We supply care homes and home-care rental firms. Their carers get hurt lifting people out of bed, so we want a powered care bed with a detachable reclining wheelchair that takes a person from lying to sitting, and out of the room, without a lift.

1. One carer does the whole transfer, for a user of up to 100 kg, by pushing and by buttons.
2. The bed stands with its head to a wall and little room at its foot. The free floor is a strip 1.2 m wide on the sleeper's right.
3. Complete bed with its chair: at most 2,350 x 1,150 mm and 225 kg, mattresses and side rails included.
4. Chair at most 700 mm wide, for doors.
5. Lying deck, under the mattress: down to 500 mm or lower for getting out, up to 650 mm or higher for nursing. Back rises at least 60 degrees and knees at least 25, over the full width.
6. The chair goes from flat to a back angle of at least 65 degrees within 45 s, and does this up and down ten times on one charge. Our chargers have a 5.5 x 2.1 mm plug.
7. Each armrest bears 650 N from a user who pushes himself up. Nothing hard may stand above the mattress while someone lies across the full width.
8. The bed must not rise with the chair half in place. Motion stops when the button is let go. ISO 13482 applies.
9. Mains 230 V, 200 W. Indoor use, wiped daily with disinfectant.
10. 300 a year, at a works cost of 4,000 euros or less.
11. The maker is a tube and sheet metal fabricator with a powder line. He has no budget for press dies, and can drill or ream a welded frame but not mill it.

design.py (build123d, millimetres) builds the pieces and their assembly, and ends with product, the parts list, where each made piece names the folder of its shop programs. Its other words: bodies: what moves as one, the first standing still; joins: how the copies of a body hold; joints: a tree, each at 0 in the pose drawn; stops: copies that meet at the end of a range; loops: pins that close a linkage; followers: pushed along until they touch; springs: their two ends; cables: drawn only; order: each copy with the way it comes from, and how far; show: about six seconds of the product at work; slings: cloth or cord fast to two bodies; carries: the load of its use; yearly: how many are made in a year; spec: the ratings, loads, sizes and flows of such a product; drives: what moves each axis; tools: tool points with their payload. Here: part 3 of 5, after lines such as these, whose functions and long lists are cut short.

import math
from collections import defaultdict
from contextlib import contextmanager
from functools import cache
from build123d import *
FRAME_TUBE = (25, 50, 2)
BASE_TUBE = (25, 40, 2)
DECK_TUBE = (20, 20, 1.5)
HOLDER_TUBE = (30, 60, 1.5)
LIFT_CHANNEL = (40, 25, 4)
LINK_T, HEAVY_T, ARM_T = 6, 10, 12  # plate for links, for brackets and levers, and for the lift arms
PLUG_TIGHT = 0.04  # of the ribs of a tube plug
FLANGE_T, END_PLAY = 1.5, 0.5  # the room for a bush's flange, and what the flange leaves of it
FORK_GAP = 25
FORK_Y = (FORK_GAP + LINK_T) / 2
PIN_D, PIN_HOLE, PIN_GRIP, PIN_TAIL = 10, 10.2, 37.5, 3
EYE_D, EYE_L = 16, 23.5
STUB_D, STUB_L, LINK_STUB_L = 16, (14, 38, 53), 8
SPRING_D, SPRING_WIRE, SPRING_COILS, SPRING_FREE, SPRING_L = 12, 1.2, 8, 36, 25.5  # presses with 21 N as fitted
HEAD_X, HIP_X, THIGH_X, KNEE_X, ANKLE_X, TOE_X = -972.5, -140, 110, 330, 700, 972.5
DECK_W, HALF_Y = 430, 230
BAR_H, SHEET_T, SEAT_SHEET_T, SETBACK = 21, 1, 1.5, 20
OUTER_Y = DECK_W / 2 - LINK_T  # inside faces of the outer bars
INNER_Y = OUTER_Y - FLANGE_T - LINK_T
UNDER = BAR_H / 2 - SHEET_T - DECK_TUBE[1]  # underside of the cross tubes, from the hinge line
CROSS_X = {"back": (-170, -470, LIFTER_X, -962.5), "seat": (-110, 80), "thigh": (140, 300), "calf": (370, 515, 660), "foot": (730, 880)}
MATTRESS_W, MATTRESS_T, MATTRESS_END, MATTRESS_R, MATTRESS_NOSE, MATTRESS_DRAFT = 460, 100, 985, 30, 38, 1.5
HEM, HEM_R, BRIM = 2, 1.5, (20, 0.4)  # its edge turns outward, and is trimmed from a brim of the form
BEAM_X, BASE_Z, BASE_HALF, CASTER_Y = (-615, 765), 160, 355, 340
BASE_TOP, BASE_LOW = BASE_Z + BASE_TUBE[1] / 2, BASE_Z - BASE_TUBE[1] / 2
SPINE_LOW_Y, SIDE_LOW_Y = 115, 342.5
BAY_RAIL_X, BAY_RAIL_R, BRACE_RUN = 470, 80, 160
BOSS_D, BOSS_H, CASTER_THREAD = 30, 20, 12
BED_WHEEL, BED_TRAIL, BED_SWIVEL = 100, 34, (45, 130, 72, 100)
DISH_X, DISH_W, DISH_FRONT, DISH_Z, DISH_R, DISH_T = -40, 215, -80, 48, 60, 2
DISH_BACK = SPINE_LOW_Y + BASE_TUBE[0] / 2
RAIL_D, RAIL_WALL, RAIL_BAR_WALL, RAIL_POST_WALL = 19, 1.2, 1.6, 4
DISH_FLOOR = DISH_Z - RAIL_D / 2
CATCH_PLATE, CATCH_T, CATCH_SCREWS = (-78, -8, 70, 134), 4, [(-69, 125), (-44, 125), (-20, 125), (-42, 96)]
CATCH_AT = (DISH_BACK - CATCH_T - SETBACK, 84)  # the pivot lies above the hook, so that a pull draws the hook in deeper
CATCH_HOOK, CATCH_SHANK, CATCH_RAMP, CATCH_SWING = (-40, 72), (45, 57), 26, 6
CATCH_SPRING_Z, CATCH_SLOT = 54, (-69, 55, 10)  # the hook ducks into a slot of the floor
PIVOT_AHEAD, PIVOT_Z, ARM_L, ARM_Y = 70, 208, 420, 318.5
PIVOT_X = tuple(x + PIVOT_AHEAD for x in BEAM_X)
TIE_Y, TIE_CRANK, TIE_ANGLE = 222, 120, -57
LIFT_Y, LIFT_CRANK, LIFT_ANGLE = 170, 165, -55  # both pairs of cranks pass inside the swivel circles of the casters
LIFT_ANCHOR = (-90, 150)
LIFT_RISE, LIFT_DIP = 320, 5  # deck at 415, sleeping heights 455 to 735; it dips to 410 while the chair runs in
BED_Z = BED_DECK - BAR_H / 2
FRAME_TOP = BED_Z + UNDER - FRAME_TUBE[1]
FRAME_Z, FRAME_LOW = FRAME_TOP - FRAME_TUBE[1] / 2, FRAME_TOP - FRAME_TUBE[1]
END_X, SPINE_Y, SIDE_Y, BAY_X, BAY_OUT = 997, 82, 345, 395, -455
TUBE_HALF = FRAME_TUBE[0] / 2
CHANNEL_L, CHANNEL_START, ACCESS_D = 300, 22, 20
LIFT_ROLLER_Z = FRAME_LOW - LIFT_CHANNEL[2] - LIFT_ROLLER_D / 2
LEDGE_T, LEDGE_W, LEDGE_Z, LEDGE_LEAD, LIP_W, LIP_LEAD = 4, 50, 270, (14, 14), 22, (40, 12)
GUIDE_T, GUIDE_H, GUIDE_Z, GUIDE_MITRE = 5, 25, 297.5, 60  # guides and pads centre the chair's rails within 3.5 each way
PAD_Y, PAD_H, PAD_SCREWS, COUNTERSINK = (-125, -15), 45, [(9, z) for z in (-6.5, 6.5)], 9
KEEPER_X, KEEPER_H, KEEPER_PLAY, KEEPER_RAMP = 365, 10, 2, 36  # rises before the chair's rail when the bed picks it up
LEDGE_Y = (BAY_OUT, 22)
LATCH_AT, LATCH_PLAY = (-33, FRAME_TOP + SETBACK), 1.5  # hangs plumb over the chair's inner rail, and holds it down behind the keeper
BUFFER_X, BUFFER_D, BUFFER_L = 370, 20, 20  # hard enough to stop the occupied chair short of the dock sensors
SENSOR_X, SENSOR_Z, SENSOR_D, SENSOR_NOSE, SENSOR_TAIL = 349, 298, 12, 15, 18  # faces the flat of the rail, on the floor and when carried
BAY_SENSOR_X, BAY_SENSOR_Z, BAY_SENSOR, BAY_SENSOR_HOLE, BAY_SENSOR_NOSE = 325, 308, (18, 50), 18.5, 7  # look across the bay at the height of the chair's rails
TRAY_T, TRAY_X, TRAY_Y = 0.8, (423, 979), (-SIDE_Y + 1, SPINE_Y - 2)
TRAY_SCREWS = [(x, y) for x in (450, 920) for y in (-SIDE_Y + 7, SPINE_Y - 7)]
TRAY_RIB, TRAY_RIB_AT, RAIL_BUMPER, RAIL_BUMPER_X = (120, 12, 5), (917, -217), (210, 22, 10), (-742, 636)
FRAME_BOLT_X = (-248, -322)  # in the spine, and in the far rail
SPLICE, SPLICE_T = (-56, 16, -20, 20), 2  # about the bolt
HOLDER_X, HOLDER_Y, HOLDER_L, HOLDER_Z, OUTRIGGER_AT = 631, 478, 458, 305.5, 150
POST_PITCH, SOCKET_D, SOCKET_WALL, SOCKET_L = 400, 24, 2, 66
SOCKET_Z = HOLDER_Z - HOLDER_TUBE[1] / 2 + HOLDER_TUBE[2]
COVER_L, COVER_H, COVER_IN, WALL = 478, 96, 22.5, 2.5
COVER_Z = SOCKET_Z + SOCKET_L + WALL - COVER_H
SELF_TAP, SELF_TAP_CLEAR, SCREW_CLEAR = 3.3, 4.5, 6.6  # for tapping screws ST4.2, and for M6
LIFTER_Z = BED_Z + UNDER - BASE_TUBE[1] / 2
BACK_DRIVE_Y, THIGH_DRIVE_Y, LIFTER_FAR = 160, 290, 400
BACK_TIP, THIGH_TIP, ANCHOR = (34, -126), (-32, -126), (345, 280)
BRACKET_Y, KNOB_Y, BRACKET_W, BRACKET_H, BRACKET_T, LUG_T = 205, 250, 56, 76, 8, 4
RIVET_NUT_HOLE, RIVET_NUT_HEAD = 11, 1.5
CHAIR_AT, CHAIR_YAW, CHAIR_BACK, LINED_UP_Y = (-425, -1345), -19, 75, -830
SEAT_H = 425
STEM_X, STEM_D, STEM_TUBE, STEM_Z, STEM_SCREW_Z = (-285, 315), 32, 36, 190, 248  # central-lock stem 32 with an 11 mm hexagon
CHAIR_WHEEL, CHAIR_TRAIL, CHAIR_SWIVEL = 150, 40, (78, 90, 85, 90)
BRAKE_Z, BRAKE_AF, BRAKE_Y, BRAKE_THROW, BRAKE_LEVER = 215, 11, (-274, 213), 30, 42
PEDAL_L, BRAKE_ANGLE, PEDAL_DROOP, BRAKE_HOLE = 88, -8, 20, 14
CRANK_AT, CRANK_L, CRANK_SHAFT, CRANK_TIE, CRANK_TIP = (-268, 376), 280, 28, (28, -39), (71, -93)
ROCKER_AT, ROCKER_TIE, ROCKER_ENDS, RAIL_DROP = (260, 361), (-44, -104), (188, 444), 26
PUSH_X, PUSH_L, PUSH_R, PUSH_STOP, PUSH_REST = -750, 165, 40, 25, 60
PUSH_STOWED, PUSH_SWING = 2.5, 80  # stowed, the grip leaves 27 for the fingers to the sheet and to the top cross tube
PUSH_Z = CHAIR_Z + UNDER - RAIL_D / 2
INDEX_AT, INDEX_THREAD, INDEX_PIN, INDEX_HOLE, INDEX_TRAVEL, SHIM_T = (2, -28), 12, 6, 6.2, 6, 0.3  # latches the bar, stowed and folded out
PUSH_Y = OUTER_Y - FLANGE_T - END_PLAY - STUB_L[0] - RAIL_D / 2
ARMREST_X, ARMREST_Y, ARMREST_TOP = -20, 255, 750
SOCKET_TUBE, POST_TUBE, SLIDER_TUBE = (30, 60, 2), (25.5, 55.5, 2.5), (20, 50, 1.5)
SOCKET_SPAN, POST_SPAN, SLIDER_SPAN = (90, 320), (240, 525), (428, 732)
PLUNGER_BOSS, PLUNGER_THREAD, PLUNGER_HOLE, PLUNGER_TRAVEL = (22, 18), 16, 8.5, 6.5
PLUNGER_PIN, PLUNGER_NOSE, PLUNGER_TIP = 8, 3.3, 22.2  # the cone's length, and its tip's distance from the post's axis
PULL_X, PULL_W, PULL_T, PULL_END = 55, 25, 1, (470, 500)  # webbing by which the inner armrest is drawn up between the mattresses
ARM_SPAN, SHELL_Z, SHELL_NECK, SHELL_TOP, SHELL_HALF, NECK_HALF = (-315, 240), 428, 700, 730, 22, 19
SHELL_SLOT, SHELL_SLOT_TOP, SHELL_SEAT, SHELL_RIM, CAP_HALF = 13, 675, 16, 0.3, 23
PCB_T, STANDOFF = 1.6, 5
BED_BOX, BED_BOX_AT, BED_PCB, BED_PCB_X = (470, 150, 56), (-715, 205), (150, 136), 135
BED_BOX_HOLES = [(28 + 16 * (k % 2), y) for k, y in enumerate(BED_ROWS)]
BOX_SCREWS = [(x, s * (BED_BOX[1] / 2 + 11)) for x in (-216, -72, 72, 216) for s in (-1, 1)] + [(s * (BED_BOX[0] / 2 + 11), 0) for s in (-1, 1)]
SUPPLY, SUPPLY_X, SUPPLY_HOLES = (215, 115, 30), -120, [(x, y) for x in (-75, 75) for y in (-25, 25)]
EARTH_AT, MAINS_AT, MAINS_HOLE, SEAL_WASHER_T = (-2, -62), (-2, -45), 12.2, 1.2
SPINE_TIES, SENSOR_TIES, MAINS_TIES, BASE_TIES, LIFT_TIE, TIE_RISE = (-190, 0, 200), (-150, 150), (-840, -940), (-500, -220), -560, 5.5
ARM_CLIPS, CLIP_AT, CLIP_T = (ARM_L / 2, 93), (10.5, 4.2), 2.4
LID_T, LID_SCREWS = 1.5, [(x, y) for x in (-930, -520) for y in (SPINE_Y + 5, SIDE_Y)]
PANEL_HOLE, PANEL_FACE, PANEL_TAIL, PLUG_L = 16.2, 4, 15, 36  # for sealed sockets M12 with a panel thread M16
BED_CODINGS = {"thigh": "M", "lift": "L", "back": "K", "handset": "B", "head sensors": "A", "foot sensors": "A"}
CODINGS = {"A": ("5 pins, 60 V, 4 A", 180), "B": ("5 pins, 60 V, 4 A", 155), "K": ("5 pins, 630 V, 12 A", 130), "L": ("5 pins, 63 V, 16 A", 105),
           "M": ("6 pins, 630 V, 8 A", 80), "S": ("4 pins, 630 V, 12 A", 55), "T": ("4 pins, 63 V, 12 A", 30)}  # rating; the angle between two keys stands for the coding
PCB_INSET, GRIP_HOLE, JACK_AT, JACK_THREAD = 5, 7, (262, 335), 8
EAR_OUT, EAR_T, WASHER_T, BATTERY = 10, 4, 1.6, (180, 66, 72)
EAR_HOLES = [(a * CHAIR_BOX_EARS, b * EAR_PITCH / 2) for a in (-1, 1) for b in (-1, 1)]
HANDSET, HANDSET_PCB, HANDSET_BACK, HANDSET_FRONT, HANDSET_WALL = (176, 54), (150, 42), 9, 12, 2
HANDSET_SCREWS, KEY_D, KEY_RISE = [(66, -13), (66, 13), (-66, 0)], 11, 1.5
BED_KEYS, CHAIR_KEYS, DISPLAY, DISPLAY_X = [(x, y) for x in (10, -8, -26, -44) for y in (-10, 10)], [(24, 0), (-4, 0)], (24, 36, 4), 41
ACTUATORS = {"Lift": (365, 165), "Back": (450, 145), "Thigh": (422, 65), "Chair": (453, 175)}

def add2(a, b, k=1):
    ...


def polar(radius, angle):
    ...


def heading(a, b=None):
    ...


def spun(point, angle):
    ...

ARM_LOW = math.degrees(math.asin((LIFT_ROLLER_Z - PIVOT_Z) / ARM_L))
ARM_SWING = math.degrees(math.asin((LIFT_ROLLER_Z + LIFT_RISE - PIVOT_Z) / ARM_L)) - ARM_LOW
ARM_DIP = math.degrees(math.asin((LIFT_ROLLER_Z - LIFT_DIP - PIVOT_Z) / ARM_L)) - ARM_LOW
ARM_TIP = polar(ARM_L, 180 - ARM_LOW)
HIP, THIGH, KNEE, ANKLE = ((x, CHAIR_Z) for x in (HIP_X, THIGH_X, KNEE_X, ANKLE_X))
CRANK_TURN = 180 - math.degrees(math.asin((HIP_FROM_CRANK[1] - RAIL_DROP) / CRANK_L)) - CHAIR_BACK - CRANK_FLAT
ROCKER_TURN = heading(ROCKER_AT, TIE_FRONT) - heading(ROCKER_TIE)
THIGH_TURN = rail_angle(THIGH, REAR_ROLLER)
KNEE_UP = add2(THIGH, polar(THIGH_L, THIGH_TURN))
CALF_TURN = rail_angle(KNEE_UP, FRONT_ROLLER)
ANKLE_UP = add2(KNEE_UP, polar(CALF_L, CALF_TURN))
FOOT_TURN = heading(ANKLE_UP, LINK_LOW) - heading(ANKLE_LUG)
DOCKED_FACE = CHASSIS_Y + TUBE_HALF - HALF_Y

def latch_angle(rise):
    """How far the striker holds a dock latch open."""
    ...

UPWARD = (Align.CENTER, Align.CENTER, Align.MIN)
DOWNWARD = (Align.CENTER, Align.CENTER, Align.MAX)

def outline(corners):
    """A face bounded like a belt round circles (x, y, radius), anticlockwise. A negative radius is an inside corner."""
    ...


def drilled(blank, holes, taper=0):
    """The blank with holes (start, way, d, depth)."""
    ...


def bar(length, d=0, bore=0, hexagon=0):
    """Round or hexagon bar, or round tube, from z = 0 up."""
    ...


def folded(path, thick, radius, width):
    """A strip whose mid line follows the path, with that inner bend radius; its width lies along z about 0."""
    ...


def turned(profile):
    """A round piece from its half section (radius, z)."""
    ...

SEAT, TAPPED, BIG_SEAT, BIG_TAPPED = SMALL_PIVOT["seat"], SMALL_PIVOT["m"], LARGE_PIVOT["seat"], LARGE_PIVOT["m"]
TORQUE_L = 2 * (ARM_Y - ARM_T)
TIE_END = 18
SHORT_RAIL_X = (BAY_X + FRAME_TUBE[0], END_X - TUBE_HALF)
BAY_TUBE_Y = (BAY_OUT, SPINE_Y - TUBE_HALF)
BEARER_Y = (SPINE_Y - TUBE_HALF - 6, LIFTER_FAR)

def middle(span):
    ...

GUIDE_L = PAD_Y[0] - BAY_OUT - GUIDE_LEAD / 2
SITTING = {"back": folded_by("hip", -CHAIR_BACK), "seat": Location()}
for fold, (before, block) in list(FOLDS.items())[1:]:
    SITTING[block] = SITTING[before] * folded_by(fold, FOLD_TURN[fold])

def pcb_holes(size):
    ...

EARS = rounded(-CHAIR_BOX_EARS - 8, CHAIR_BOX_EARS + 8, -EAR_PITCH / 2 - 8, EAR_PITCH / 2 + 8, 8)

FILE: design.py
def make_hand_screw():
    with BuildPart() as part:
        Cylinder(4, 20, align=DOWNWARD)
        Cylinder(7, 6, align=UPWARD)
        with BuildSketch(Plane.XY.offset(6)):
            SlotOverall(28, 14)
        extrude(amount=10)
        fillet(part.edges().group_by(Axis.Z)[-1], 3)
    return part.part


def tube_plug(section, depth=10):
    width, height, wall = section
    with BuildPart() as part:
        with BuildSketch():
            RectangleRounded(height, width, 2 * wall)
        extrude(amount=2.5)
        chamfer(part.edges().group_by(Axis.Z)[-1], 1)
        with BuildSketch():
            RectangleRounded(height - 2 * wall + PLUG_TIGHT, width - 2 * wall + PLUG_TIGHT, wall)
        extrude(amount=-depth)
    return part.part


def make_base_plug():
    return tube_plug(BASE_TUBE)


def make_frame_plug():
    return tube_plug(FRAME_TUBE)


def make_tie_plug():
    return tube_plug(DECK_TUBE, TIE_END - EYE_D / 2 - 2)


def make_dock_buffer():
    return turned([(0, -6), (3, -6), (3, 0), (BUFFER_D / 2, 0), (BUFFER_D / 2, BUFFER_L - 2), (BUFFER_D / 2 - 2, BUFFER_L), (0, BUFFER_L)])

def make_dock_sensor():
    r = SENSOR_D / 2
    return turned([(0, -SENSOR_TAIL), (r, -SENSOR_TAIL), (r, 0), (9, 0), (9, 4), (r - 0.5, 4), (r - 0.5, SENSOR_NOSE), (0, SENSOR_NOSE)])


def make_bay_sensor():
    """Its window lies in z = 0."""
    r, long = BAY_SENSOR[0] / 2, BAY_SENSOR[1]
    return turned([(0, -0.5), (r - 2, -0.5), (r - 2, 0), (r - 0.5, 0), (r, -0.5), (r, 5 - long), (r - 1, 5 - long), (r - 1, -long), (0, -long)])


def make_sensor_nut():
    return bar(4, bore=BAY_SENSOR[0], hexagon=24)


def make_plunger_body():
    """Its mouth lies in z = 0."""
    with BuildPart() as part:
        Cylinder(PLUNGER_THREAD / 2, PLUNGER_BOSS[1] + 6, align=UPWARD)
        Cylinder(PLUNGER_PIN / 2 + 0.03, 12 + PLUNGER_TRAVEL, align=UPWARD, mode=Mode.SUBTRACT)
        with BuildSketch(Plane.XY.offset(PLUNGER_BOSS[1] + 6)):
            RegularPolygon(4, 6, major_radius=False)
        extrude(amount=-4, mode=Mode.SUBTRACT)
    return part.part


def make_plunger_pin():
    r, tip = PLUNGER_PIN / 2, PLUNGER_TIP - SOCKET_TUBE[1] / 2
    return turned([(0, tip), (r - PLUNGER_NOSE, tip), (r, tip + PLUNGER_NOSE), (r, 12), (0, 12)])


def make_index_body():
    with BuildPart() as part:
        Cylinder(INDEX_THREAD / 2, STUB_L[0], align=DOWNWARD)
        add(bar(7, hexagon=14))
        Cylinder(INDEX_PIN / 2 + 0.03, 60, mode=Mode.SUBTRACT)
    return part.part


def make_index_knob():
    r, tip = INDEX_PIN / 2, PUSH_Y + RAIL_D / 2 - OUTER_Y - (INDEX_TRAVEL - 1)
    return turned([(0, tip), (r - 0.3, tip), (r, tip + 0.3), (r, 7), (6, 7), (6, 18), (10, 22), (10, 27), (7, 30), (0, 30)])


PULL_FACE = CAP_HALF + PULL_T / 2
PULL_PATH = [(-8, SLIDER_SPAN[1] + PULL_T / 2), (DECK_TUBE[0] / 2 + 1, SLIDER_SPAN[1] + PULL_T / 2), (NECK_HALF - 5, SHELL_TOP - PULL_T / 2), (PULL_FACE + 0.5, SHELL_TOP - PULL_T / 2),
             *[(ARMREST_Y - MATTRESS_W / 2 + HEM + (z - SEAT_H) * math.tan(math.radians(MATTRESS_DRAFT)) - PULL_T / 2, z) for z in PULL_END[::-1]]]


def make_pull_strap():
    """Drawn inward and up, as it hangs from the raised armrest."""
    return drilled(folded(PULL_PATH, PULL_T, 0.5, PULL_W), [((0, SLIDER_SPAN[1], 0), (0, 1, 0), SELF_TAP_CLEAR, PULL_T)])


# Linear actuators: the rear pin is the origin, the rod points to +z, the motor lies at -x.
ACTUATOR_EYE, ACTUATOR_TUBE, ACTUATOR_MOTOR, ACTUATOR_GEAR = 24.4, 38, 46, (18, 63)
ACTUATOR_GLAND = (-42, 0, 7)


def actuator_housing(closed):
    low, high = ACTUATOR_GEAR
    with BuildPart() as part:
        with BuildSketch(Plane.XY.offset(low)):
            with Locations((-ACTUATOR_MOTOR / 2, 0)):
                SlotCenterToCenter(ACTUATOR_MOTOR, ACTUATOR_MOTOR + 6)
        extrude(amount=high - low)
        fillet(part.faces().filter_by(Axis.Z).edges(), 2.5)
        Box(ACTUATOR_EYE, ACTUATOR_EYE, low, align=UPWARD)
        Cylinder(ACTUATOR_EYE / 2, ACTUATOR_EYE, rotation=(90, 0, 0))
        Cylinder(PIN_HOLE / 2, 2 * ACTUATOR_EYE, rotation=(90, 0, 0), mode=Mode.SUBTRACT)
        with Locations(ACTUATOR_GLAND):
            Cylinder(5, 12, align=UPWARD)
        with Locations((-ACTUATOR_MOTOR, 0, high)):
            Cylinder(ACTUATOR_MOTOR / 2 - 2, 92, align=UPWARD)
        fillet(part.edges().group_by(Axis.Z)[-1], 3)
        with Locations((0, 0, high)):
            Cylinder(ACTUATOR_TUBE / 2, closed - high - 45, align=UPWARD)
        with Locations((0, 0, closed - 45)):
            Cylinder(ACTUATOR_TUBE / 2 + 1.5, 14, align=DOWNWARD)  # end cap with the wiper
        with Locations((0, 0, high - 2)):
            Cylinder(ACTUATOR_EYE / 2 + 0.15, closed, align=UPWARD, mode=Mode.SUBTRACT)
    return part.part


def actuator_rod(closed):
    with BuildPart() as part:
        with Locations((0, 0, ACTUATOR_GEAR[1])):
            Cylinder(ACTUATOR_EYE / 2, closed + 12 - ACTUATOR_GEAR[1], align=UPWARD)
        chamfer(part.edges().group_by(Axis.Z)[-1], 2)
        with Locations((0, 0, closed)):
            Cylinder(PIN_HOLE / 2, 2 * ACTUATOR_EYE, rotation=(90, 0, 0), mode=Mode.SUBTRACT)
    return part.part


def make_lift_actuator_housing():
    return actuator_housing(ACTUATORS["Lift"][0])


def make_lift_actuator_rod():
    return actuator_rod(ACTUATORS["Lift"][0])


def make_back_actuator_housing():
    return actuator_housing(ACTUATORS["Back"][0])


def make_back_actuator_rod():
    return actuator_rod(ACTUATORS["Back"][0])


def make_thigh_actuator_housing():
    return actuator_housing(ACTUATORS["Thigh"][0])


def make_thigh_actuator_rod():
    return actuator_rod(ACTUATORS["Thigh"][0])


def make_chair_actuator_housing():
    return actuator_housing(ACTUATORS["Chair"][0])


def make_chair_actuator_rod():
    return actuator_rod(ACTUATORS["Chair"][0])


# Casters: the seat lies in z = 0, the wheel trails toward +x, and wheels turn about their own z.
BED_AXLE = (BED_TRAIL, 0, BED_WHEEL / 2 - BASE_LOW + BOSS_H)
CHAIR_AXLE = (CHAIR_TRAIL, 0, CHAIR_WHEEL / 2 - STEM_Z)
CAM_D, CAM_LUG = 20, (5, 13.5)


def make_bed_caster_stem():
    with BuildPart() as part:
        Cylinder(6, BOSS_H - 2, align=UPWARD)
        with Locations((0, 0, -7)):
            add(bar(7, hexagon=22))
        Cylinder(6, 50, align=DOWNWARD)
    return part.part


def make_bed_caster_hood():
    with BuildPart() as part:
        with Locations((0, 0, -7)):
            Cylinder(17, 20, align=DOWNWARD)
        fillet(part.edges().group_by(Axis.Z)[-1], 3)
        with BuildSketch(Plane.XZ):
            add(outline([(-11, -22, 6), (-7, -82, 10), (BED_AXLE[0], BED_AXLE[2] + 8, 44)]))
            add(outline([(50, -22, 4), (84, -24, 2.5)]))  # brake tab
        extrude(amount=14, both=True)
        Cylinder(6.05, 51, align=DOWNWARD, mode=Mode.SUBTRACT)
        with Locations(BED_AXLE):
            Cylinder(5.05, 40, rotation=(90, 0, 0), mode=Mode.SUBTRACT)
    return part.part


def make_bed_caster_wheels():
    half = [(5, 14.5), (43, 14.5), (43, 33), (40, 35), (17.5, 36.4), (17.5, 35), (16, 35), (16, 36.6), (0, 37)]
    return turned([(r, -z) for r, z in half[::-1]] + half)


def tyre(d, bore, width, edge):
    with BuildPart() as part:
        Cylinder(d / 2, width)
        fillet(part.edges().filter_by(GeomType.CIRCLE), edge)
        Cylinder(bore / 2, width, mode=Mode.SUBTRACT)
    return part.part


def make_bed_caster_tyre():
    return tyre(BED_WHEEL, 86, 16, 5)


def make_chair_caster_stem():
    with BuildPart() as part:
        Cylinder(STEM_D / 2 - 0.1, 70, align=UPWARD)
        Cylinder(STEM_TUBE / 2 + 1, 3, align=DOWNWARD)
        Cylinder(8, 30, align=DOWNWARD)
        with Locations((0, 0, BRAKE_Z - STEM_Z)):
            Cylinder(CAM_D / 2 + 0.05, STEM_D, rotation=(90, 0, 0), mode=Mode.SUBTRACT)
        with BuildSketch(Plane((0, 0, BRAKE_Z - STEM_Z), x_dir=(1, 0, 0), z_dir=(0, -1, 0))):
            add(outline([(-CAM_LUG[0] / 2, 0, 0), (-CAM_LUG[0] / 2, -CAM_LUG[1] - 1, 0), polar(CAM_LUG[1] + 1.5, BRAKE_THROW / 2 - 90) + (0,),
                         spun((CAM_LUG[0] / 2, -CAM_LUG[1] - 1), BRAKE_THROW) + (0,), polar(CAM_LUG[0] / 2, BRAKE_THROW) + (0,)]))
        extrude(amount=5, both=True, mode=Mode.SUBTRACT)
    return drilled(part.part, [((STEM_D / 2, 0, STEM_SCREW_Z - STEM_Z), (-1, 0, 0), TAPPED, 12)])


def make_chair_caster_cam():
    with BuildPart() as part:
        Cylinder(CAM_D / 2, 24)
        Box(*CAM_LUG, 9.6, align=(Align.CENTER, Align.MAX, Align.CENTER))
        with BuildSketch():
            RegularPolygon(BRAKE_AF / 2 + 0.03, 6, major_radius=False, rotation=BRAKE_ANGLE)
        extrude(amount=12, both=True, mode=Mode.SUBTRACT)
    return part.part


def make_chair_caster_hood():
    with BuildPart() as part:
        with BuildSketch(Plane.XZ):
            add(outline([(-19, -30, 9), (-20, -88, 14), (CHAIR_AXLE[0] - 6, CHAIR_AXLE[2] + 2, 56), (20, -34, 12)]))
        extrude(amount=27, both=True)
        fillet(part.faces().filter_by(Axis.Y).edges(), 8)
        add(turned([(0, -3), (24, -3), (28, -7), (28, -13), (27, -14), (28, -15), (28, -75), (0, -75)]))
        Cylinder(8.05, 31, align=DOWNWARD, mode=Mode.SUBTRACT)
        with Locations(CHAIR_AXLE):
            Cylinder(CHAIR_WHEEL / 2 + 3, 35, rotation=(90, 0, 0), mode=Mode.SUBTRACT)
            Cylinder(5.05, 44, rotation=(90, 0, 0), mode=Mode.SUBTRACT)
    return part.part


def make_chair_caster_wheel():
    half = [(62, 15), (57, 15), (54, 11), (20, 13), (14, 17), (5, 17), (5, 21.5), (0, 21.5)]
    return turned([(r, -z) for r, z in half[::-1]] + half)


def make_chair_caster_tyre():
    return tyre(CHAIR_WHEEL, 124, 32, 10)


def make_power_supply():
    long, wide, high = SUPPLY
    with BuildPart() as part:
        Box(long, wide, high, align=UPWARD)
        with Locations((long / 2, 0, high)):
            Box(34, wide - 10, high, mode=Mode.SUBTRACT)  # terminals
    return drilled(part.part, [((x, y, 0), (0, 0, 1), 4, 6) for x, y in SUPPLY_HOLES])


def make_battery():
    with BuildPart() as part:
        Box(*BATTERY, align=UPWARD)
        fillet(part.edges().group_by(Axis.Z)[-1] + part.edges().filter_by(Axis.Z), 4)
        with BuildSketch():
            add(outline(EARS))
            with Locations(*EAR_HOLES):
                Circle(3.3, mode=Mode.SUBTRACT)
        extrude(amount=EAR_T)
    return part.part


def make_charging_socket():
    return turned([(2.8, 2), (5, 2), (5, 0), (4, 0), (4, -8), (3.25, -8), (3.25, -13), (0, -13), (0, -7), (2.8, -7)])


def make_cord_grip():
    """Moulded onto a handset's cord; its neck lies in the wall, between the shells."""
    r, inside = GRIP_HOLE / 2, -HANDSET_WALL - 0.3
    return turned([(2, 20), (2.8, 20), (r + 1, 0.1), (r, 0.1), (r, inside), (r + 1.5, inside), (r + 1.5, inside - 2), (2, inside - 2)])


def coding_keys(coding, z, play=0):
    with BuildPart() as part:
        with Locations((0, 0, z)), PolarLocations(3.5, 2, 0, 2 * CODINGS[coding][1]):
            Box(2 + play, 1 + play, 4 + play, align=UPWARD)
    return part.part


def make_panel_socket(coding):
    floor = PANEL_FACE - 9
    with BuildPart() as part:
        add(turned([(0, -PANEL_TAIL), (8, -PANEL_TAIL), (8, 0), (10, 0), (10, PANEL_FACE), (6, PANEL_FACE), (6, floor), (0, floor)]))
        add(coding_keys(coding, floor))
    return part.part


def make_socket_nut():
    return bar(3, bore=16, hexagon=19)


def make_lead_plug(coding):
    """Its ring bears on z = 0."""
    with BuildPart() as part:
        add(turned([(0, -8), (6, -8), (6, 0), (7.5, 0), (7.5, 11), (6.5, 12), (6.5, 25), (4, PLUG_L), (0, PLUG_L)]))
        add(coding_keys(coding, -9, 0.4), mode=Mode.SUBTRACT)
    return part.part


def make_mains_gland():
    with BuildPart() as part:
        add(turned([(0, -8), (6, -8), (6, 5.5), (8.35, 5.5), (8.35, 16), (6, 22), (0, 22)]))
        add(bar(3.5, hexagon=15))
        Cylinder(3, 50, mode=Mode.SUBTRACT)
    return part.part


def make_gland_nut():
    return bar(5, bore=12, hexagon=17)


def key(body):
    top = HANDSET_FRONT - PCB_T + 1.4
    with BuildPart() as part:
        Box(6, 6, body, align=UPWARD)
        add(turned([(0, 0), (1.75, 0), (1.75, body + KEY_RISE), (KEY_D / 2, body + KEY_RISE), (KEY_D / 2, top - 0.6), (KEY_D / 2 - 1, top), (0, top)]))
    return part.part


def make_key_switch():
    return key(3.5)


def make_stop_key():
    return key(5.5)


def make_display():
    with BuildPart() as part:
        Box(*DISPLAY, align=DOWNWARD)
    return part.part


CUSHION = (400, 440, 128)


def make_cushion():
    long, wide, high = CUSHION
    with BuildPart() as part:
        for k in range(-6, 7):
            u = math.sin(k * math.pi / 12)
            rise, half = 3 + (high / 2 - 3) * (1 - u * u) ** 0.6, wide / 2 * (0.95 + 0.05 * u * u)
            seam = [(half * v, rise * (1 - v * v) ** 0.7 + 0) for v in (-1, -0.9, -0.55, 0, 0.55, 0.9, 1)]
            with BuildSketch(Plane.YZ.offset(u * long / 2)):
                with BuildLine():
                    Spline(*seam)
                    Spline(*[(y, -z) for y, z in seam])
                make_face()
        loft()
    return part.part


# ======== Putting it together: each fit() places one copy, on its body, in the order of assembly ========
UP, DOWN, AHEAD, BEHIND, FAR, NEAR = (0, 0, 1), (0, 0, -1), (1, 0, 0), (-1, 0, 0), (0, 1, 0), (0, -1, 0)
PLACES, BODIES, JOINS, JOINTS, LOOPS, STOPS, FOLLOWERS, DRIVES, SPRINGS = defaultdict(list), defaultdict(list), [], [], [], [], [], [], []
SLINGS, STEPS = [], [[]]
CHAIR = Pos(*CHAIR_AT) * Rot(0, 0, CHAIR_YAW)


def swung(flat, now, angle):
    """Takes a link of the chair from flat to sitting."""
    return CHAIR * Pos(now[0], 0, now[1]) * Rot(0, -angle, 0) * Pos(-flat[0], 0, -flat[1])


POSES = {"chair back": swung(HIP, HIP, -CHAIR_BACK), "chair crank": swung(CRANK_AT, CRANK_AT, CRANK_TURN), "chair rocker": swung(ROCKER_AT, ROCKER_AT, ROCKER_TURN),
         "chair thigh": swung(THIGH, THIGH, THIGH_TURN), "chair calf": swung(KNEE, KNEE_UP, CALF_TURN), "chair foot": swung(ANKLE, ANKLE_UP, FOOT_TURN)}
POSES.update({"chair thigh rail": POSES["chair thigh"], "chair calf rail": POSES["chair calf"], "chair foot support": POSES["chair foot"],
              "chair back rail": POSES["chair back"]})
POSES["chair push bar"] = POSES["chair index knob"] = POSES["chair back"] * Pos(PUSH_X, 0, PUSH_Z) * Rot(0, -PUSH_STOWED, 0) * Pos(-PUSH_X, 0, -PUSH_Z)
POSES.update({f"chair mattress {block}": CHAIR * Pos(0, 0, SEAT_H) * place * Pos(0, 0, -SEAT_H) for block, place in SITTING.items()})


def pose(body):
    return POSES.get(body, CHAIR if body.startswith("chair") else Location())


def spot(body, x, y, z):
    return [round(v, 3) for v in (pose(body) * Pos(x, y, z)).position]


def way(body, along):
    return [round(b - a, 6) for a, b in zip(pose(body).position, (pose(body) * Pos(*along)).position)]


def fit(piece, body, place, come=UP, travel=80, together=False, **joins):
    PLACES[piece].append(pose(body) * place)
    copy = f"{piece}-{len(PLACES[piece])}"
    BODIES[body].append(copy)
    JOINS.extend([copy, other, how] for how, others in joins.items() for other in ([others] if isinstance(others, str) else others))
    if together:
        STEPS[-1][-1]["put"].append(copy)
    else:
        STEPS[-1].append({"put": [copy], **route(body, come, travel)})
    return copy


def route(body, come, travel):
    return {"path": [way(body, move) for move in come]} if isinstance(come, list) else {"from": way(body, come), "travel": travel}


def opened(steps):
    """The first copy, or the first group, is the one that the others are fitted to."""
    return steps[0]["steps"] + steps[2:] if "group" in steps[0] else [{"put": steps[0]["put"]}] + steps[1:]


@contextmanager
def group(name, body, come=UP, travel=300):
    """What is fitted inside is built aside, and goes in as one."""
    STEPS.append([])
    yield
    steps = opened(STEPS.pop())
    STEPS[-1] += [{"group": name, "steps": steps}, {"put": ["@" + name], **route(body, come, travel)}]


def joint(name, kind, on, moves, at, axis, span=None, **more):
    JOINTS.append({"name": name, "type": kind, "on": on, "moves": moves, "at": spot(moves, *at), "axis": way(moves, axis), **({"range": span} if span else {}), **more})


def hinge(name, on, moves, at, y=0, span=None, axis=NEAR, **more):
    joint(name, "hinge", on, moves, (at[0], y, at[1]), axis, span, **more)


def loop(first, second, at, y=0, slot=None):
    LOOPS.append({"between": [first, second], "at": spot(second, at[0], y, at[1]), "axis": way(second, FAR), **({"type": "slot", "along": way(first, slot)} if slot else {})})


def spring(copy, first, start, second, end):
    SPRINGS.append({"copy": copy, "from": [first, spot(first, *start)], "to": [second, spot(second, *end)]})


def side(at, y, angle=0):
    """Stands a plate in the plane of the linkages."""
    return Pos(at[0], y, at[1]) * Rot(0, -angle, 0) * Rot(90, 0, 0)


def facing(at, y, s):
    """Points a round piece's z toward s times y."""
    return Pos(at[0], y, at[1]) * Rot(-90 * s, 0, 0)


def crosswise(x, y, z):
    return Pos(x, y, z) * Rot(0, 0, 90)


def upright(x, y, z):
    return Pos(x, y, z) * Rot(0, -90, 0)


def lengthwise(x, y, z, s=1):
    """Points a piece's z toward s times x, and its x toward +y."""
    return Plane((x, y, z), x_dir=FAR, z_dir=(s, 0, 0)).location


def toward(s):
    return (0, s, 0)


def bush(holder, body, at, face, s, piece="Hinge bush"):
    """Its flange lies on the tapped face."""
    return fit(piece, body, facing(at, face + s * FLANGE_T, -s), toward(-s), 15, press=holder)


def pivot(body, at, face, s, piece="Hinge screw"):
    return fit(piece, body, facing(at, face, s), toward(s), 30)


def wheel(body, at, face, s, piece="Roller"):
    copy = fit(piece, body, facing(at, face + s * 0.15, s), toward(s), 20)
    pivot(body, at, face, s)
    return copy


def pin(body, at, y, s=1):
    half = FORK_GAP / 2 + LINK_T
    fit("Pivot pin", body, facing(at, y + s * half, s), toward(s), 48)
    fit("E clip", body, facing(at, y + s * (half - PIN_GRIP - 0.05), -s) * Rot(0, 0, 180), AHEAD, 14)


def plug(section, holder, body, at, out):
    fit("Frame plug" if section == FRAME_TUBE else "Base plug", body, Plane(at, x_dir=UP, z_dir=out).location, out, 20, press=holder)


def washered(body, place, travel=25, path=None):
    """A screw that bears on plastic; it is set with thread lock."""
    out = tuple((place * Pos(*UP)).position - place.position)
    fit("Cover washer", body, place, path or out, travel)
    fit("Cover screw", body, place * Pos(0, 0, WASHER_T), path or out, travel)


def actuator(name, unit, on, rear, driven, tip, y, come=DOWN, travel=150):
    """Hangs an actuator between two forks, motor down, and returns its fixed and moving part."""
    kind, (closed, stroke) = f"{unit} actuator", ACTUATORS[unit]
    out, (dx, dz) = math.dist(rear, tip) - closed, polar(1, heading(rear, tip))
    place = Plane((rear[0], y, rear[1]), x_dir=(-dz, 0, dx) if dx > 0 else (dz, 0, -dx), z_dir=(dx, 0, dz)).location
    housing = fit(f"{kind} housing", f"{name} actuator", place, come, travel)
    rod = fit(f"{kind} rod", f"{name} rod", place * Pos(0, 0, out), together=True)
    hinge(f"{name} actuator swing", on, f"{name} actuator", rear, y)
    joint(f"{name} stroke", "slide", f"{name} actuator", f"{name} rod", (tip[0], y, tip[1]), (dx, 0, dz), [-out, stroke - out])
    loop(driven, f"{name} rod", tip, y)
    GLANDS[name] = place * Pos(*ACTUATOR_GLAND)
    return [housing, rod]


def tie_rod(piece, body, a, b, y, come, travel):
    with group(body, body, come, travel):
        rod = fit(piece, body, Pos((a[0] + b[0]) / 2, y, (a[1] + b[1]) / 2) * Rot(0, -heading(a, b), 0))
        for end in (a, b):
            fit("Pivot eye", body, facing(end, y - EYE_L / 2, 1), FAR, 30, weld=rod)
        for end, other in ((a, b), (b, a)):
            dx, dz = polar(1, heading(other, end))
            fit("Tie plug", body, Plane((end[0] + TIE_END * dx, y, end[1] + TIE_END * dz), x_dir=FAR, z_dir=(dx, 0, dz)).location, (dx, 0, dz), 20, press=rod)


def panel(name, body, y, z, crosses=()):
    """Welds one panel of a deck, and returns its bars and its cross tubes."""
    outer = name in ("back", "thigh", "foot")
    start = {"back": HIP_X, "seat": HIP_X, "thigh": THIGH_X, "calf": KNEE_X, "foot": ANKLE_X}[name]
    reach = (OUTER_Y if outer else INNER_Y) + LINK_T / 2
    bars = [fit("Foot frame", body, Pos(start, y, z))] if name == "foot" else [fit(f"{name.title()} bar", body, side((start, z), y - reach, 180 * (name == "back")))]
    pieces = crosses or ["Outer cross tube" if outer else "Inner cross tube"] * len(CROSS_X[name])
    tubes = [fit(piece, body, crosswise(x, y, z + UNDER + DECK_TUBE[1] / 2), weld=bars) for piece, x in zip(pieces, CROSS_X[name])]
    if name != "foot":
        bars.append(fit(f"{name.title()} bar", body, side((start, z), y + reach, 180 * (name == "back")), FAR, weld=tubes))
    SHEETS[body, name] = fit(f"{name.title()} sheet", body, Pos(0, y, z + BAR_H / 2 - SHEET_T + (SEAT_SHEET_T if name == "seat" else SHEET_T) / 2), weld=tubes)
    return bars, tubes


def panel_bushes(bars, body, y, z, hinges):
    for x in hinges:
        for s, holder in zip((-1, 1), bars * 2):
            bush(holder, body, (x, z), y + s * (INNER_Y + LINK_T), s)


def panel_screws(body, y, z, x):
    for s in (-1, 1):
        pivot(body, (x, z), y + s * (INNER_Y + LINK_T), s)


GLANDS, SHEETS, NAMED = {}, {}, {}


LATCH_FACE = BAY_X - LIP_W
LATCH_X = LATCH_FACE - FLANGE_T - LINK_T / 2


def build_exit_catch():
    """The lowered inner post ducks the hook on its way in, and is held by it until the armrest is raised."""
    base, body, (y, z) = "base", "exit catch", CATCH_AT
    face, seat = ARMREST_X - LINK_T / 2 - FLANGE_T, (ARMREST_X, DISH_BACK, CATCH_SPRING_Z)
    with group("catch plate", base, NEAR, 250):
        back = fit("Catch plate", base, side((0, 0), DISH_BACK - CATCH_T / 2))
        fit("Catch lug", base, lengthwise(face - LINK_T / 2, y, z) * Rot(0, 0, 180), NEAR, weld=back)
    for at in CATCH_SCREWS:
        fit("Catch screw", base, facing(at, DISH_BACK - CATCH_T, -1), NEAR, 25)
    with group("catch hook", base, [(2, 0, 0), (0, 0, 8), (0, -6, 0), (0, 0, 15), (0, -250, 0)]):
        hook = NAMED["catch"] = fit("Exit catch", body, lengthwise(ARMREST_X, 0, 0))
        fit("Hinge bush", body, lengthwise(face + FLANGE_T, y, z, -1), BEHIND, 15, press=hook)
        coil_copy = fit("Catch spring", base, facing(seat[::2], DISH_BACK, -1), FAR, 30)
    fit("Hinge screw", base, lengthwise(face, y, z), AHEAD, 30)
    joint("exit catch", "hinge", base, body, (ARMREST_X, y, z), AHEAD, [0, CATCH_SWING])
    STOPS.append({"joint": "exit catch", "at": 0, "between": [hook, back]})
    spring(coil_copy, base, seat, body, (ARMREST_X, DISH_BACK - SPRING_L, CATCH_SPRING_Z))


def build_base():
    body = "base"
    with group("base frame", body):
        beams = [fit("Base beam", body, crosswise(BEAM_X[0], 0, BASE_Z))]
        rails = [fit("Base rail", body, Pos(middle(BEAM_X), y, BASE_Z), weld=beams) for y in (SPINE_LOW_Y, SIDE_LOW_Y)]
        beams.append(fit("Base beam", body, crosswise(BEAM_X[1], 0, BASE_Z), weld=rails))
        fit("Base bay rail", body, Pos(0, 0, BASE_Z), weld=[beams[1], rails[0]])
        fit("Base brace", body, Pos(BEAM_X[0] + TUBE_HALF + BRACE_RUN / 2, SPINE_LOW_Y - TUBE_HALF - BRACE_RUN / 2, BASE_Z) * Rot(0, 0, 225), weld=[beams[0], rails[0]])
        post = fit("Dish post", body, side((DISH_X, 0), DISH_BACK + LINK_T / 2), DOWN, 200, weld=rails[0])
        cross = fit("Base cross tube", body, crosswise(DISH_X, (SPINE_LOW_Y + LINK_T + SIDE_LOW_Y) / 2, BASE_Z), weld=[post, rails[1]])
        for s in (-1, 1):
            fit("Lift fork", body, side(LIFT_ANCHOR, LIFT_Y + s * FORK_Y), weld=cross)
        brackets = {(x, s): fit("Lift bracket", body, side((x, PIVOT_Z), s * (ARM_Y + FLANGE_T + HEAVY_T / 2)), weld=beam) for x, beam in zip(PIVOT_X, beams) for s in (-1, 1)}
        for x, beam in zip(BEAM_X, beams):
            for s in (-1, 1):
                fit("Caster boss", body, Pos(x, s * CASTER_Y, BASE_LOW - BOSS_H), DOWN, weld=beam)
        for e in (-1, 1):
            NAMED["striker", e] = fit("Latch striker", body, lengthwise(e * LATCH_X, 0, 0), weld=rails[0])
        rim = fit("Dish rim", body, Pos(DISH_X, 0, DISH_Z), DOWN, weld=post)
        fit("Dish floor", body, Pos(DISH_X, 0, DISH_FLOOR - DISH_T / 2), DOWN, weld=[rim, post])
    for (x, s), bracket in brackets.items():
        bush(bracket, body, (x, PIVOT_Z), s * ARM_Y, s, "Lift bush")
    build_exit_catch()
    for x in BASE_TIES:
        fit("Cable tie", body, Pos(x, SIDE_LOW_Y, BASE_LOW) * Rot(180, 0, 0), DOWN, 20, snap=rails[1])
    for k, (x, beam, s) in enumerate((x, beam, s) for x, beam in zip(BEAM_X, beams) for s in (-1, 1)):
        plug(BASE_TUBE, beam, body, (x, s * BASE_HALF, BASE_Z), toward(s))
        at, hood, wheels = (x, s * CASTER_Y, BASE_LOW - BOSS_H), f"caster {k + 1}", f"wheels {k + 1}"
        POSES[hood] = POSES[wheels] = Pos(*at) * Rot(0, 0, BED_SWIVEL[k])
        fit("Bed caster stem", body, Pos(*at), DOWN, 40)
        fit("Bed caster hood", hood, Location(), together=True)
        fit("Bed caster wheels", wheels, side(BED_AXLE[::2], 0), together=True)
        for y in (-24, 24):
            fit("Bed caster tyre", wheels, side(BED_AXLE[::2], y), together=True)
        # Each caster's own foot tab locks its wheels and swivel; the tab is drawn as part of the hood
        joint(f"bed caster {k + 1} swivel", "hinge", body, hood, (0, 0, -25), UP)
        hinge(f"bed caster {k + 1} wheel", hood, wheels, BED_AXLE[::2])


HEAD_ARM = side((PIVOT_X[0], PIVOT_Z), ARM_Y - ARM_T, 180 - ARM_LOW)  # the inner face of the far one


def build_lift():
    ties = [add2((x, PIVOT_Z), polar(TIE_CRANK, TIE_ANGLE)) for x in PIVOT_X]
    for x, body in zip(PIVOT_X, ("head arms", "foot arms")):
        root = (x, PIVOT_Z)
        with group(body, body):
            shaft = fit("Torque tube", body, facing(root, -TORQUE_L / 2, 1))
            cranks = [("Lift crank", LIFT_Y, LIFT_ANGLE)] * (body == "head arms") + [("Tie crank", TIE_Y, TIE_ANGLE)]
            for piece, y, angle in cranks:
                for s in (-1, 1):
                    fit(piece, body, side(root, y + s * FORK_Y, angle), FAR, 200, weld=shaft)
            for s in (-1, 1):
                fit("Lift arm", body, side(root, s * (ARM_Y - ARM_T / 2), 180 - ARM_LOW), toward(s), weld=shaft)
        for s in (-1, 1):
            pivot(body, root, s * ARM_Y, s, "Lift screw")
    for x in ARM_CLIPS:
        fit("Cable clip", "head arms", HEAD_ARM * Pos(x, 0), NEAR, 20)
        fit("Button screw", "head arms", HEAD_ARM * Pos(x, 0, CLIP_T), NEAR, 20)
    hinge("bed height", "base", "foot arms", (PIVOT_X[1], PIVOT_Z), ARM_Y, [ARM_DIP, ARM_SWING], FAR)
    hinge("head lift arms", "base", "head arms", (PIVOT_X[0], PIVOT_Z), ARM_Y)
    tie_rod("Lift tie tube", "lift tie", *ties, TIE_Y, DOWN, 120)
    pin("head arms", ties[0], TIE_Y)
    pin("foot arms", ties[1], TIE_Y)
    hinge("lift tie", "foot arms", "lift tie", ties[1], TIE_Y)
    loop("head arms", "lift tie", ties[0], TIE_Y)
    tip = add2((PIVOT_X[0], PIVOT_Z), polar(LIFT_CRANK, LIFT_ANGLE))
    drive = actuator("lift", "Lift", "base", LIFT_ANCHOR, "head arms", tip, LIFT_Y)
    pin("base", LIFT_ANCHOR, LIFT_Y)
    pin("head arms", tip, LIFT_Y, -1)
    DRIVES.append({"joint": "bed height", "by": drive, "rated": 1380, "peak": 1650, "speed": 1.1, "brake": True})  # 10000 N at 3 mm/s on a lever of 138 to 165


ARM_TIPS, GUIDE_TOP = [add2((x, PIVOT_Z), ARM_TIP) for x in PIVOT_X], (PIVOT_X[1], LIFT_ROLLER_Z)
GUIDE_LINKS = {-1: "guide link near", 1: "guide link far"}


def build_guide_links():
    knuckle, face = add2((PIVOT_X[1], PIVOT_Z), ARM_TIP, 0.5), ARM_Y - ARM_T
    for s, body in GUIDE_LINKS.items():
        with group(body, body, UP, 100):
            guide = fit("Guide link", body, side(knuckle, s * (face - FLANGE_T - LINK_T / 2), ARM_LOW))
            bush(guide, body, knuckle, s * face, -s)
            bush(guide, body, GUIDE_TOP, s * (face - 2 * FLANGE_T - LINK_T), s)
        pivot("foot arms", knuckle, s * face, -s)
        hinge(body, "foot arms", body, knuckle, s * (face - 4))

def build_frame():
    body, tips, top = "upper frame", ARM_TIPS, GUIDE_TOP
    with group("upper frame", body):
        spine = fit("Frame spine", body, Pos(0, SPINE_Y, FRAME_Z))
        ends = {e: fit("Frame end tube", body, crosswise(e * END_X, 0, FRAME_Z), weld=spine) for e in (-1, 1)}
        far = fit("Frame far rail", body, Pos(0, SIDE_Y, FRAME_Z), weld=list(ends.values()))
        bays = {e: fit("Frame bay tube", body, crosswise(e * (BAY_X + TUBE_HALF), middle(BAY_TUBE_Y), FRAME_Z), weld=spine) for e in (-1, 1)}
        near = {e: fit("Frame foot rail" if e > 0 else "Frame head rail", body, Pos(e * middle(SHORT_RAIL_X), -SIDE_Y, FRAME_Z), weld=[bays[e], ends[e]]) for e in (-1, 1)}
        crosses = [fit("Frame far cross tube", body, crosswise(x, (SPINE_Y + SIDE_Y) / 2, FRAME_Z), weld=[spine, far]) for x in (-BAY_X - TUBE_HALF, BAY_X + TUBE_HALF, top[0])]
        crosses.append(fit("Frame near cross tube", body, crosswise(top[0], (SPINE_Y - SIDE_Y) / 2, FRAME_Z), weld=[spine, near[1]]))
        for s, cross in ((1, crosses[2]), (-1, crosses[3])):
            fit("Guide lug", body, side(top, s * (ARM_Y - ARM_T - 2 * FLANGE_T - 1.5 * LINK_T)), DOWN, weld=cross)
        for s in (-1, 1):
            fit("Actuator fork", body, side(ANCHOR, BACK_DRIVE_Y + s * FORK_Y), DOWN, weld=crosses[1])
            fit("Actuator fork", body, Pos(0, THIGH_DRIVE_Y + s * FORK_Y, 0) * Rot(0, 0, 180) * side(ANCHOR, 0), DOWN, weld=crosses[0])
        for x, y, s, rail in zip(FRAME_BOLT_X, (SPINE_Y, SIDE_Y), (-1, 1), (spine, far)):
            fit("Splice plate", body, side((x, FRAME_Z), y + s * (TUBE_HALF + SPLICE_T / 2)), toward(s), 30, weld=rail)
        holders = {}
        for e, tip in zip((-1, 1), tips):
            for s in (-1, 1):
                rail = far if s > 0 else near[e]
                fit("Lift channel", body, facing((tip[0] + CHANNEL_L / 2 - CHANNEL_START, FRAME_LOW - LIFT_CHANNEL[0] / 2), s * (ARM_Y + 2 + LIFT_CHANNEL[1]), -s), DOWN, weld=rail)
                y = s * (SIDE_Y + TUBE_HALF + HOLDER_Y - HOLDER_TUBE[0] / 2) / 2
                arms = [fit("Outrigger", body, crosswise(e * HOLDER_X + d * OUTRIGGER_AT, y, FRAME_LOW + BASE_TUBE[1] / 2), weld=rail) for d in (-1, 1)]
                holder = fit("Rail holder", body, Pos(e * HOLDER_X, s * HOLDER_Y, HOLDER_Z), toward(s), weld=arms)
                holders[e, s] = holder
                for d in (-1, 1):
                    NAMED["socket", e, s, d] = fit("Rail socket", body, Pos(e * HOLDER_X + d * POST_PITCH / 2, s * HOLDER_Y, SOCKET_Z), weld=holder)
                fit("Holder end", body, Plane((e * (HOLDER_X + (HOLDER_L + LINK_T) / 2), s * HOLDER_Y, HOLDER_Z), x_dir=FAR, z_dir=AHEAD).location, (e, 0, 0), weld=holder)
            ledge = fit("Bay ledge", body, Pos(e * BAY_X, middle(LEDGE_Y), 0) * Rot(0, 0, 90 + 90 * e) * Rot(90, 0, 0), (-e, 0, 0), weld=bays[e])
            fit("Bay guide", body, Plane((e * (BAY_X - LEDGE_T - GUIDE_T / 2), PAD_Y[0] - GUIDE_L, GUIDE_Z), x_dir=FAR, z_dir=(0, 0, e)).location, (-e, 0, 0), weld=ledge)
            fit("Latch lug", body, lengthwise(e * (LATCH_FACE + LINK_T / 2), *LATCH_AT) * Rot(0, 0, 90), weld=ledge)
            NAMED["tab", e] = fit("Dock tab", body, Pos(0, DOCKED_FACE + BUFFER_L + LINK_T / 2, 0) * Rot(0, 0, 90 - 90 * e) * side((0, 0), 0), (-e, 0, 0), weld=ledge)
            fit("Dock keeper", body, lengthwise(e * KEEPER_X, DOCKED_FACE - BASE_TUBE[0] - KEEPER_PLAY, LEDGE_Z), (-e, 0, 0), weld=ledge)
        bearers = [fit("Seat bearer", body, crosswise(x, middle(BEARER_Y), FRAME_TOP + FRAME_TUBE[1] / 2), weld=[spine, far]) for x in CROSS_X["seat"]]
        for bearer, x, y, turn in ((bearers[0], HIP_X, BACK_DRIVE_Y, 0), (bearers[1], THIGH_X, THIGH_DRIVE_Y, 180)):
            lug = fit("Hinge lug", body, Pos(x, y, 0) * Rot(0, 0, turn) * side((0, BED_Z), 0), weld=bearer)
            fit("Pivot eye", body, facing((x, BED_Z), y - EYE_L / 2, 1), FAR, 30, weld=lug)
        with group("bed seat panel", body):
            bars, tubes = panel("seat", body, HALF_Y, BED_Z)
        JOINS.extend([a, b, "weld"] for a, b in zip(tubes, bearers))
    for x in SPINE_TIES:
        fit("Cable tie", body, facing((x, FRAME_Z), SPINE_Y - TUBE_HALF, -1), NEAR, 20, snap=spine)
    for e, x in zip((-1, 1), SENSOR_TIES):
        fit("Cable tie", body, facing((x, FRAME_Z), SPINE_Y + TUBE_HALF, 1), FAR, 20, snap=spine)
        at = (e * BAY_SENSOR_X, BAY_SENSOR_Z)
        with group(f"{'foot' if e > 0 else 'head'} bay sensor", body, NEAR, 60):
            fit("Bay sensor", body, facing(at, SPINE_Y - TUBE_HALF - BAY_SENSOR_NOSE, -1))
            fit("Sensor nut", body, facing(at, SPINE_Y - TUBE_HALF, -1), NEAR, 15)
        fit("Sensor nut", body, facing(at, SPINE_Y + TUBE_HALF, 1), FAR, 22)
    for x in SENSOR_TIES + MAINS_TIES:
        fit("Cable tie", body, Pos(x, SPINE_Y, FRAME_LOW) * Rot(180, 0, 0), DOWN, 20, snap=spine)
    fit("Cable tie", body, facing((LIFT_TIE, FRAME_Z), SIDE_Y - TUBE_HALF, -1), NEAR, 20, snap=far)
    for x, y, s, rail in zip(FRAME_BOLT_X, (SPINE_Y, SIDE_Y), (-1, 1), (spine, far)):
        place = facing((x, FRAME_Z), y + s * (TUBE_HALF + SPLICE_T), s)
        fit("Rivet nut", body, place, toward(s), 25, crimp=rail)
        fit("Frame bolt", body, place * Pos(0, 0, RIVET_NUT_HEAD), toward(s), 25)
    for x, bearer in zip(CROSS_X["seat"], bearers):
        for y, out in zip(BEARER_Y, (NEAR, FAR)):
            plug(FRAME_TUBE, bearer, body, (x, y, FRAME_TOP + FRAME_TUBE[1] / 2), out)
    for e, bumper_x in zip((-1, 1), RAIL_BUMPER_X):
        tray_copy = fit("Foot tray" if e > 0 else "Head tray", body, Pos(0, 0, FRAME_TOP + TRAY_T / 2))
        for x, y in TRAY_SCREWS:
            fit("Frame screw" if y > 0 else "Tray screw", body, Pos(e * x, y, FRAME_TOP + TRAY_T), UP, 25)
        fit("Tray rib", body, Pos(e * TRAY_RIB_AT[0], TRAY_RIB_AT[1], FRAME_TOP + TRAY_T), UP, 20, glue=tray_copy)
        fit("Rail bumper", body, Pos(bumper_x, -SIDE_Y - TUBE_HALF - RAIL_BUMPER[1] / 2, FRAME_TOP - RAIL_BUMPER[2]), UP, 20, glue=near[e])
        pad = lengthwise(e * (BAY_X - LEDGE_T - GUIDE_T), PAD_Y[0], GUIDE_Z, -e)
        fit("Dock pad", body, pad, [(0, 0, 6), (-e * 60, 0, 0)])
        for at in PAD_SCREWS:
            fit("Pad screw", body, pad * Pos(*at), (-e, 0, 0), 20)
    NAMED["holders"], NAMED["ends"] = holders, ends


def dock_latch(e):
    """The striker on the base holds it open at the docking level; it falls shut before the lowest sleeping height."""
    frame, body, out, drawn = "upper frame", f"{'foot' if e > 0 else 'head'} dock latch", (-e, 0, 0), latch_angle(0)
    with group(body, body, out, 40):
        latch = fit("Dock latch", body, lengthwise(e * LATCH_X, *LATCH_AT) * Rot(0, 0, drawn))
        fit("Hinge bush", body, lengthwise(e * (LATCH_FACE - FLANGE_T), *LATCH_AT, e), (e, 0, 0), 15, press=latch)
    fit("Hinge screw", frame, lengthwise(e * LATCH_FACE, *LATCH_AT, -e), out, 30)
    joint(body, "hinge", frame, body, (e * LATCH_X, *LATCH_AT), AHEAD, [-drawn, latch_angle(-LIFT_DIP - 1) - drawn])
    STOPS.append({"joint": body, "at": -drawn, "between": [latch, NAMED["tab", e]]})
    FOLLOWERS.append({"joint": body, "between": [latch, NAMED["striker", e]], "toward": -1})


def hang_frame():
    body, tips, top, ends = "upper frame", ARM_TIPS, GUIDE_TOP, NAMED["ends"]
    for arms, tip in zip(("head arms", "foot arms"), tips):
        for s in (-1, 1):
            fit("Lift roller", arms, facing(tip, s * (ARM_Y + 0.25), s), AHEAD if arms == "foot arms" else BEHIND, 40)
            fit("Roller screw", arms, facing(tip, s * ARM_Y, s), [(0, s * 40, 0), (0, 0, -40), (0, s * 200, 0)])
    face = ARM_Y - ARM_T
    for s in (-1, 1):
        pivot(body, top, s * (face - 2 * FLANGE_T - LINK_T), s)
    hinge("upper frame", "guide link far", body, top, face - 4)
    loop(body, "guide link near", top, 4 - face)
    for arms, tip in zip(("head arms", "foot arms"), tips):
        loop(body, arms, tip, ARM_Y + 6, AHEAD)
    for e in (-1, 1):
        for s in (-1, 1):
            plug(FRAME_TUBE, ends[e], body, (e * END_X, s * (SIDE_Y + TUBE_HALF), FRAME_Z), toward(s))
            fit("Rivet nut", body, Pos(e * END_X, s * KNOB_Y, FRAME_TOP), UP, 25, crimp=ends[e])
            fit("Edge cover", body, Pos(e * HOLDER_X, s * HOLDER_Y, COVER_Z) * Rot(0, 0, 90 - 90 * s), UP, 110)
            if (e, s) == (1, -1):
                fit("Socket plug", body, Pos(HOLDER_X + POST_PITCH / 2, -HOLDER_Y, COVER_Z + COVER_H), UP, 20, press=NAMED["socket", e, s, 1])
            washered(body, Plane((e * (HOLDER_X + COVER_L / 2 - 0.8), s * HOLDER_Y, HOLDER_Z), z_dir=(e, 0, 0)).location)
        fit("Dock buffer", body, facing((e * BUFFER_X, SENSOR_Z), DOCKED_FACE + BUFFER_L, -1), NEAR, 25)
        fit("Dock sensor", body, facing((e * SENSOR_X, SENSOR_Z), DOCKED_FACE + BUFFER_L, -1), NEAR, 30)
        dock_latch(e)


def electrics(box, board, body, place, size, pcb, pcb_x, sockets, codings):
    """Fits the sealed sockets and a board into a tub."""
    up = tuple((place * Pos(*UP)).position - place.position)
    down = tuple(-v for v in up)
    fit(box, body, place)
    for (x, y), coding in zip(sockets, codings.values()):
        fit(f"Panel socket {coding}", body, place * Pos(x, y, size[2]), up, 25)
        fit("Socket nut", body, place * Pos(x, y, size[2] - WALL) * Rot(180, 0, 0), down, 60)
    level = size[2] - WALL - STANDOFF - 3
    fit(board, body, place * Pos(pcb_x, 0, level) * Rot(180, 0, 0), down, 60)
    for x, y in pcb_holes(pcb):
        fit("Pcb screw", body, place * Pos(pcb_x + x, y, level - PCB_T) * Rot(180, 0, 0), down, 60)


def lead_plugs(body, place, size, sockets, codings, come):
    for (x, y), coding in zip(sockets, codings.values()):
        fit(f"Lead plug {coding}", body, place * Pos(x, y, size[2] + PANEL_FACE), come, 15)


BED_BOX_PLACE = Pos(*BED_BOX_AT, FRAME_TOP) * Rot(180, 0, 0)


def build_bed_electrics():
    body = "upper frame"

    def on_lid(x, y, above=0):
        return BED_BOX_PLACE * Pos(x, y, -LID_T - above) * Rot(180, 0, 0)

    with group("bed control unit", body, UP, 150):
        lid = fit("Control box lid", body, Pos(0, 0, FRAME_TOP + LID_T / 2))
        fit("Box gasket", body, BED_BOX_PLACE, DOWN, 20, glue=lid)
        fit("Power supply", body, BED_BOX_PLACE * Pos(SUPPLY_X, 0), DOWN)
        for piece, at in [*[("Supply screw", (SUPPLY_X + x, y)) for x, y in SUPPLY_HOLES], ("Earth screw", EARTH_AT)]:
            fit("Sealing washer", body, on_lid(*at), UP, 20)
            fit(piece, body, on_lid(*at, SEAL_WASHER_T), UP, 20)
        fit("Earth lug", body, BED_BOX_PLACE * Pos(*EARTH_AT, 0.4), DOWN, 20)
        fit("Earth nut", body, BED_BOX_PLACE * Pos(*EARTH_AT, 0.8), DOWN, 20)
        with group("bed control box", body, DOWN, 80):
            electrics("Bed control box", "Bed controller board", body, BED_BOX_PLACE, BED_BOX, BED_PCB, BED_PCB_X, BED_BOX_HOLES, BED_CODINGS)
            fit("Mains gland", body, BED_BOX_PLACE * Pos(*MAINS_AT, BED_BOX[2]), DOWN, 20)
            fit("Gland nut", body, BED_BOX_PLACE * Pos(*MAINS_AT, BED_BOX[2] - WALL) * Rot(180, 0, 0), UP, 60)
        for at in BOX_SCREWS:
            fit("Frame screw", body, on_lid(*at), UP, 25)
    for x, y in LID_SCREWS:
        fit("Frame screw", body, Pos(x, y, FRAME_TOP + LID_T), UP, 25)
    lead_plugs(body, BED_BOX_PLACE, BED_BOX, BED_BOX_HOLES, BED_CODINGS, DOWN)


def lifter_plugs(arm, body, x, reach):
    for y, out in ((reach, NEAR), (LIFTER_FAR, FAR)):
        plug(BASE_TUBE, arm, body, (x, y, LIFTER_Z), out)
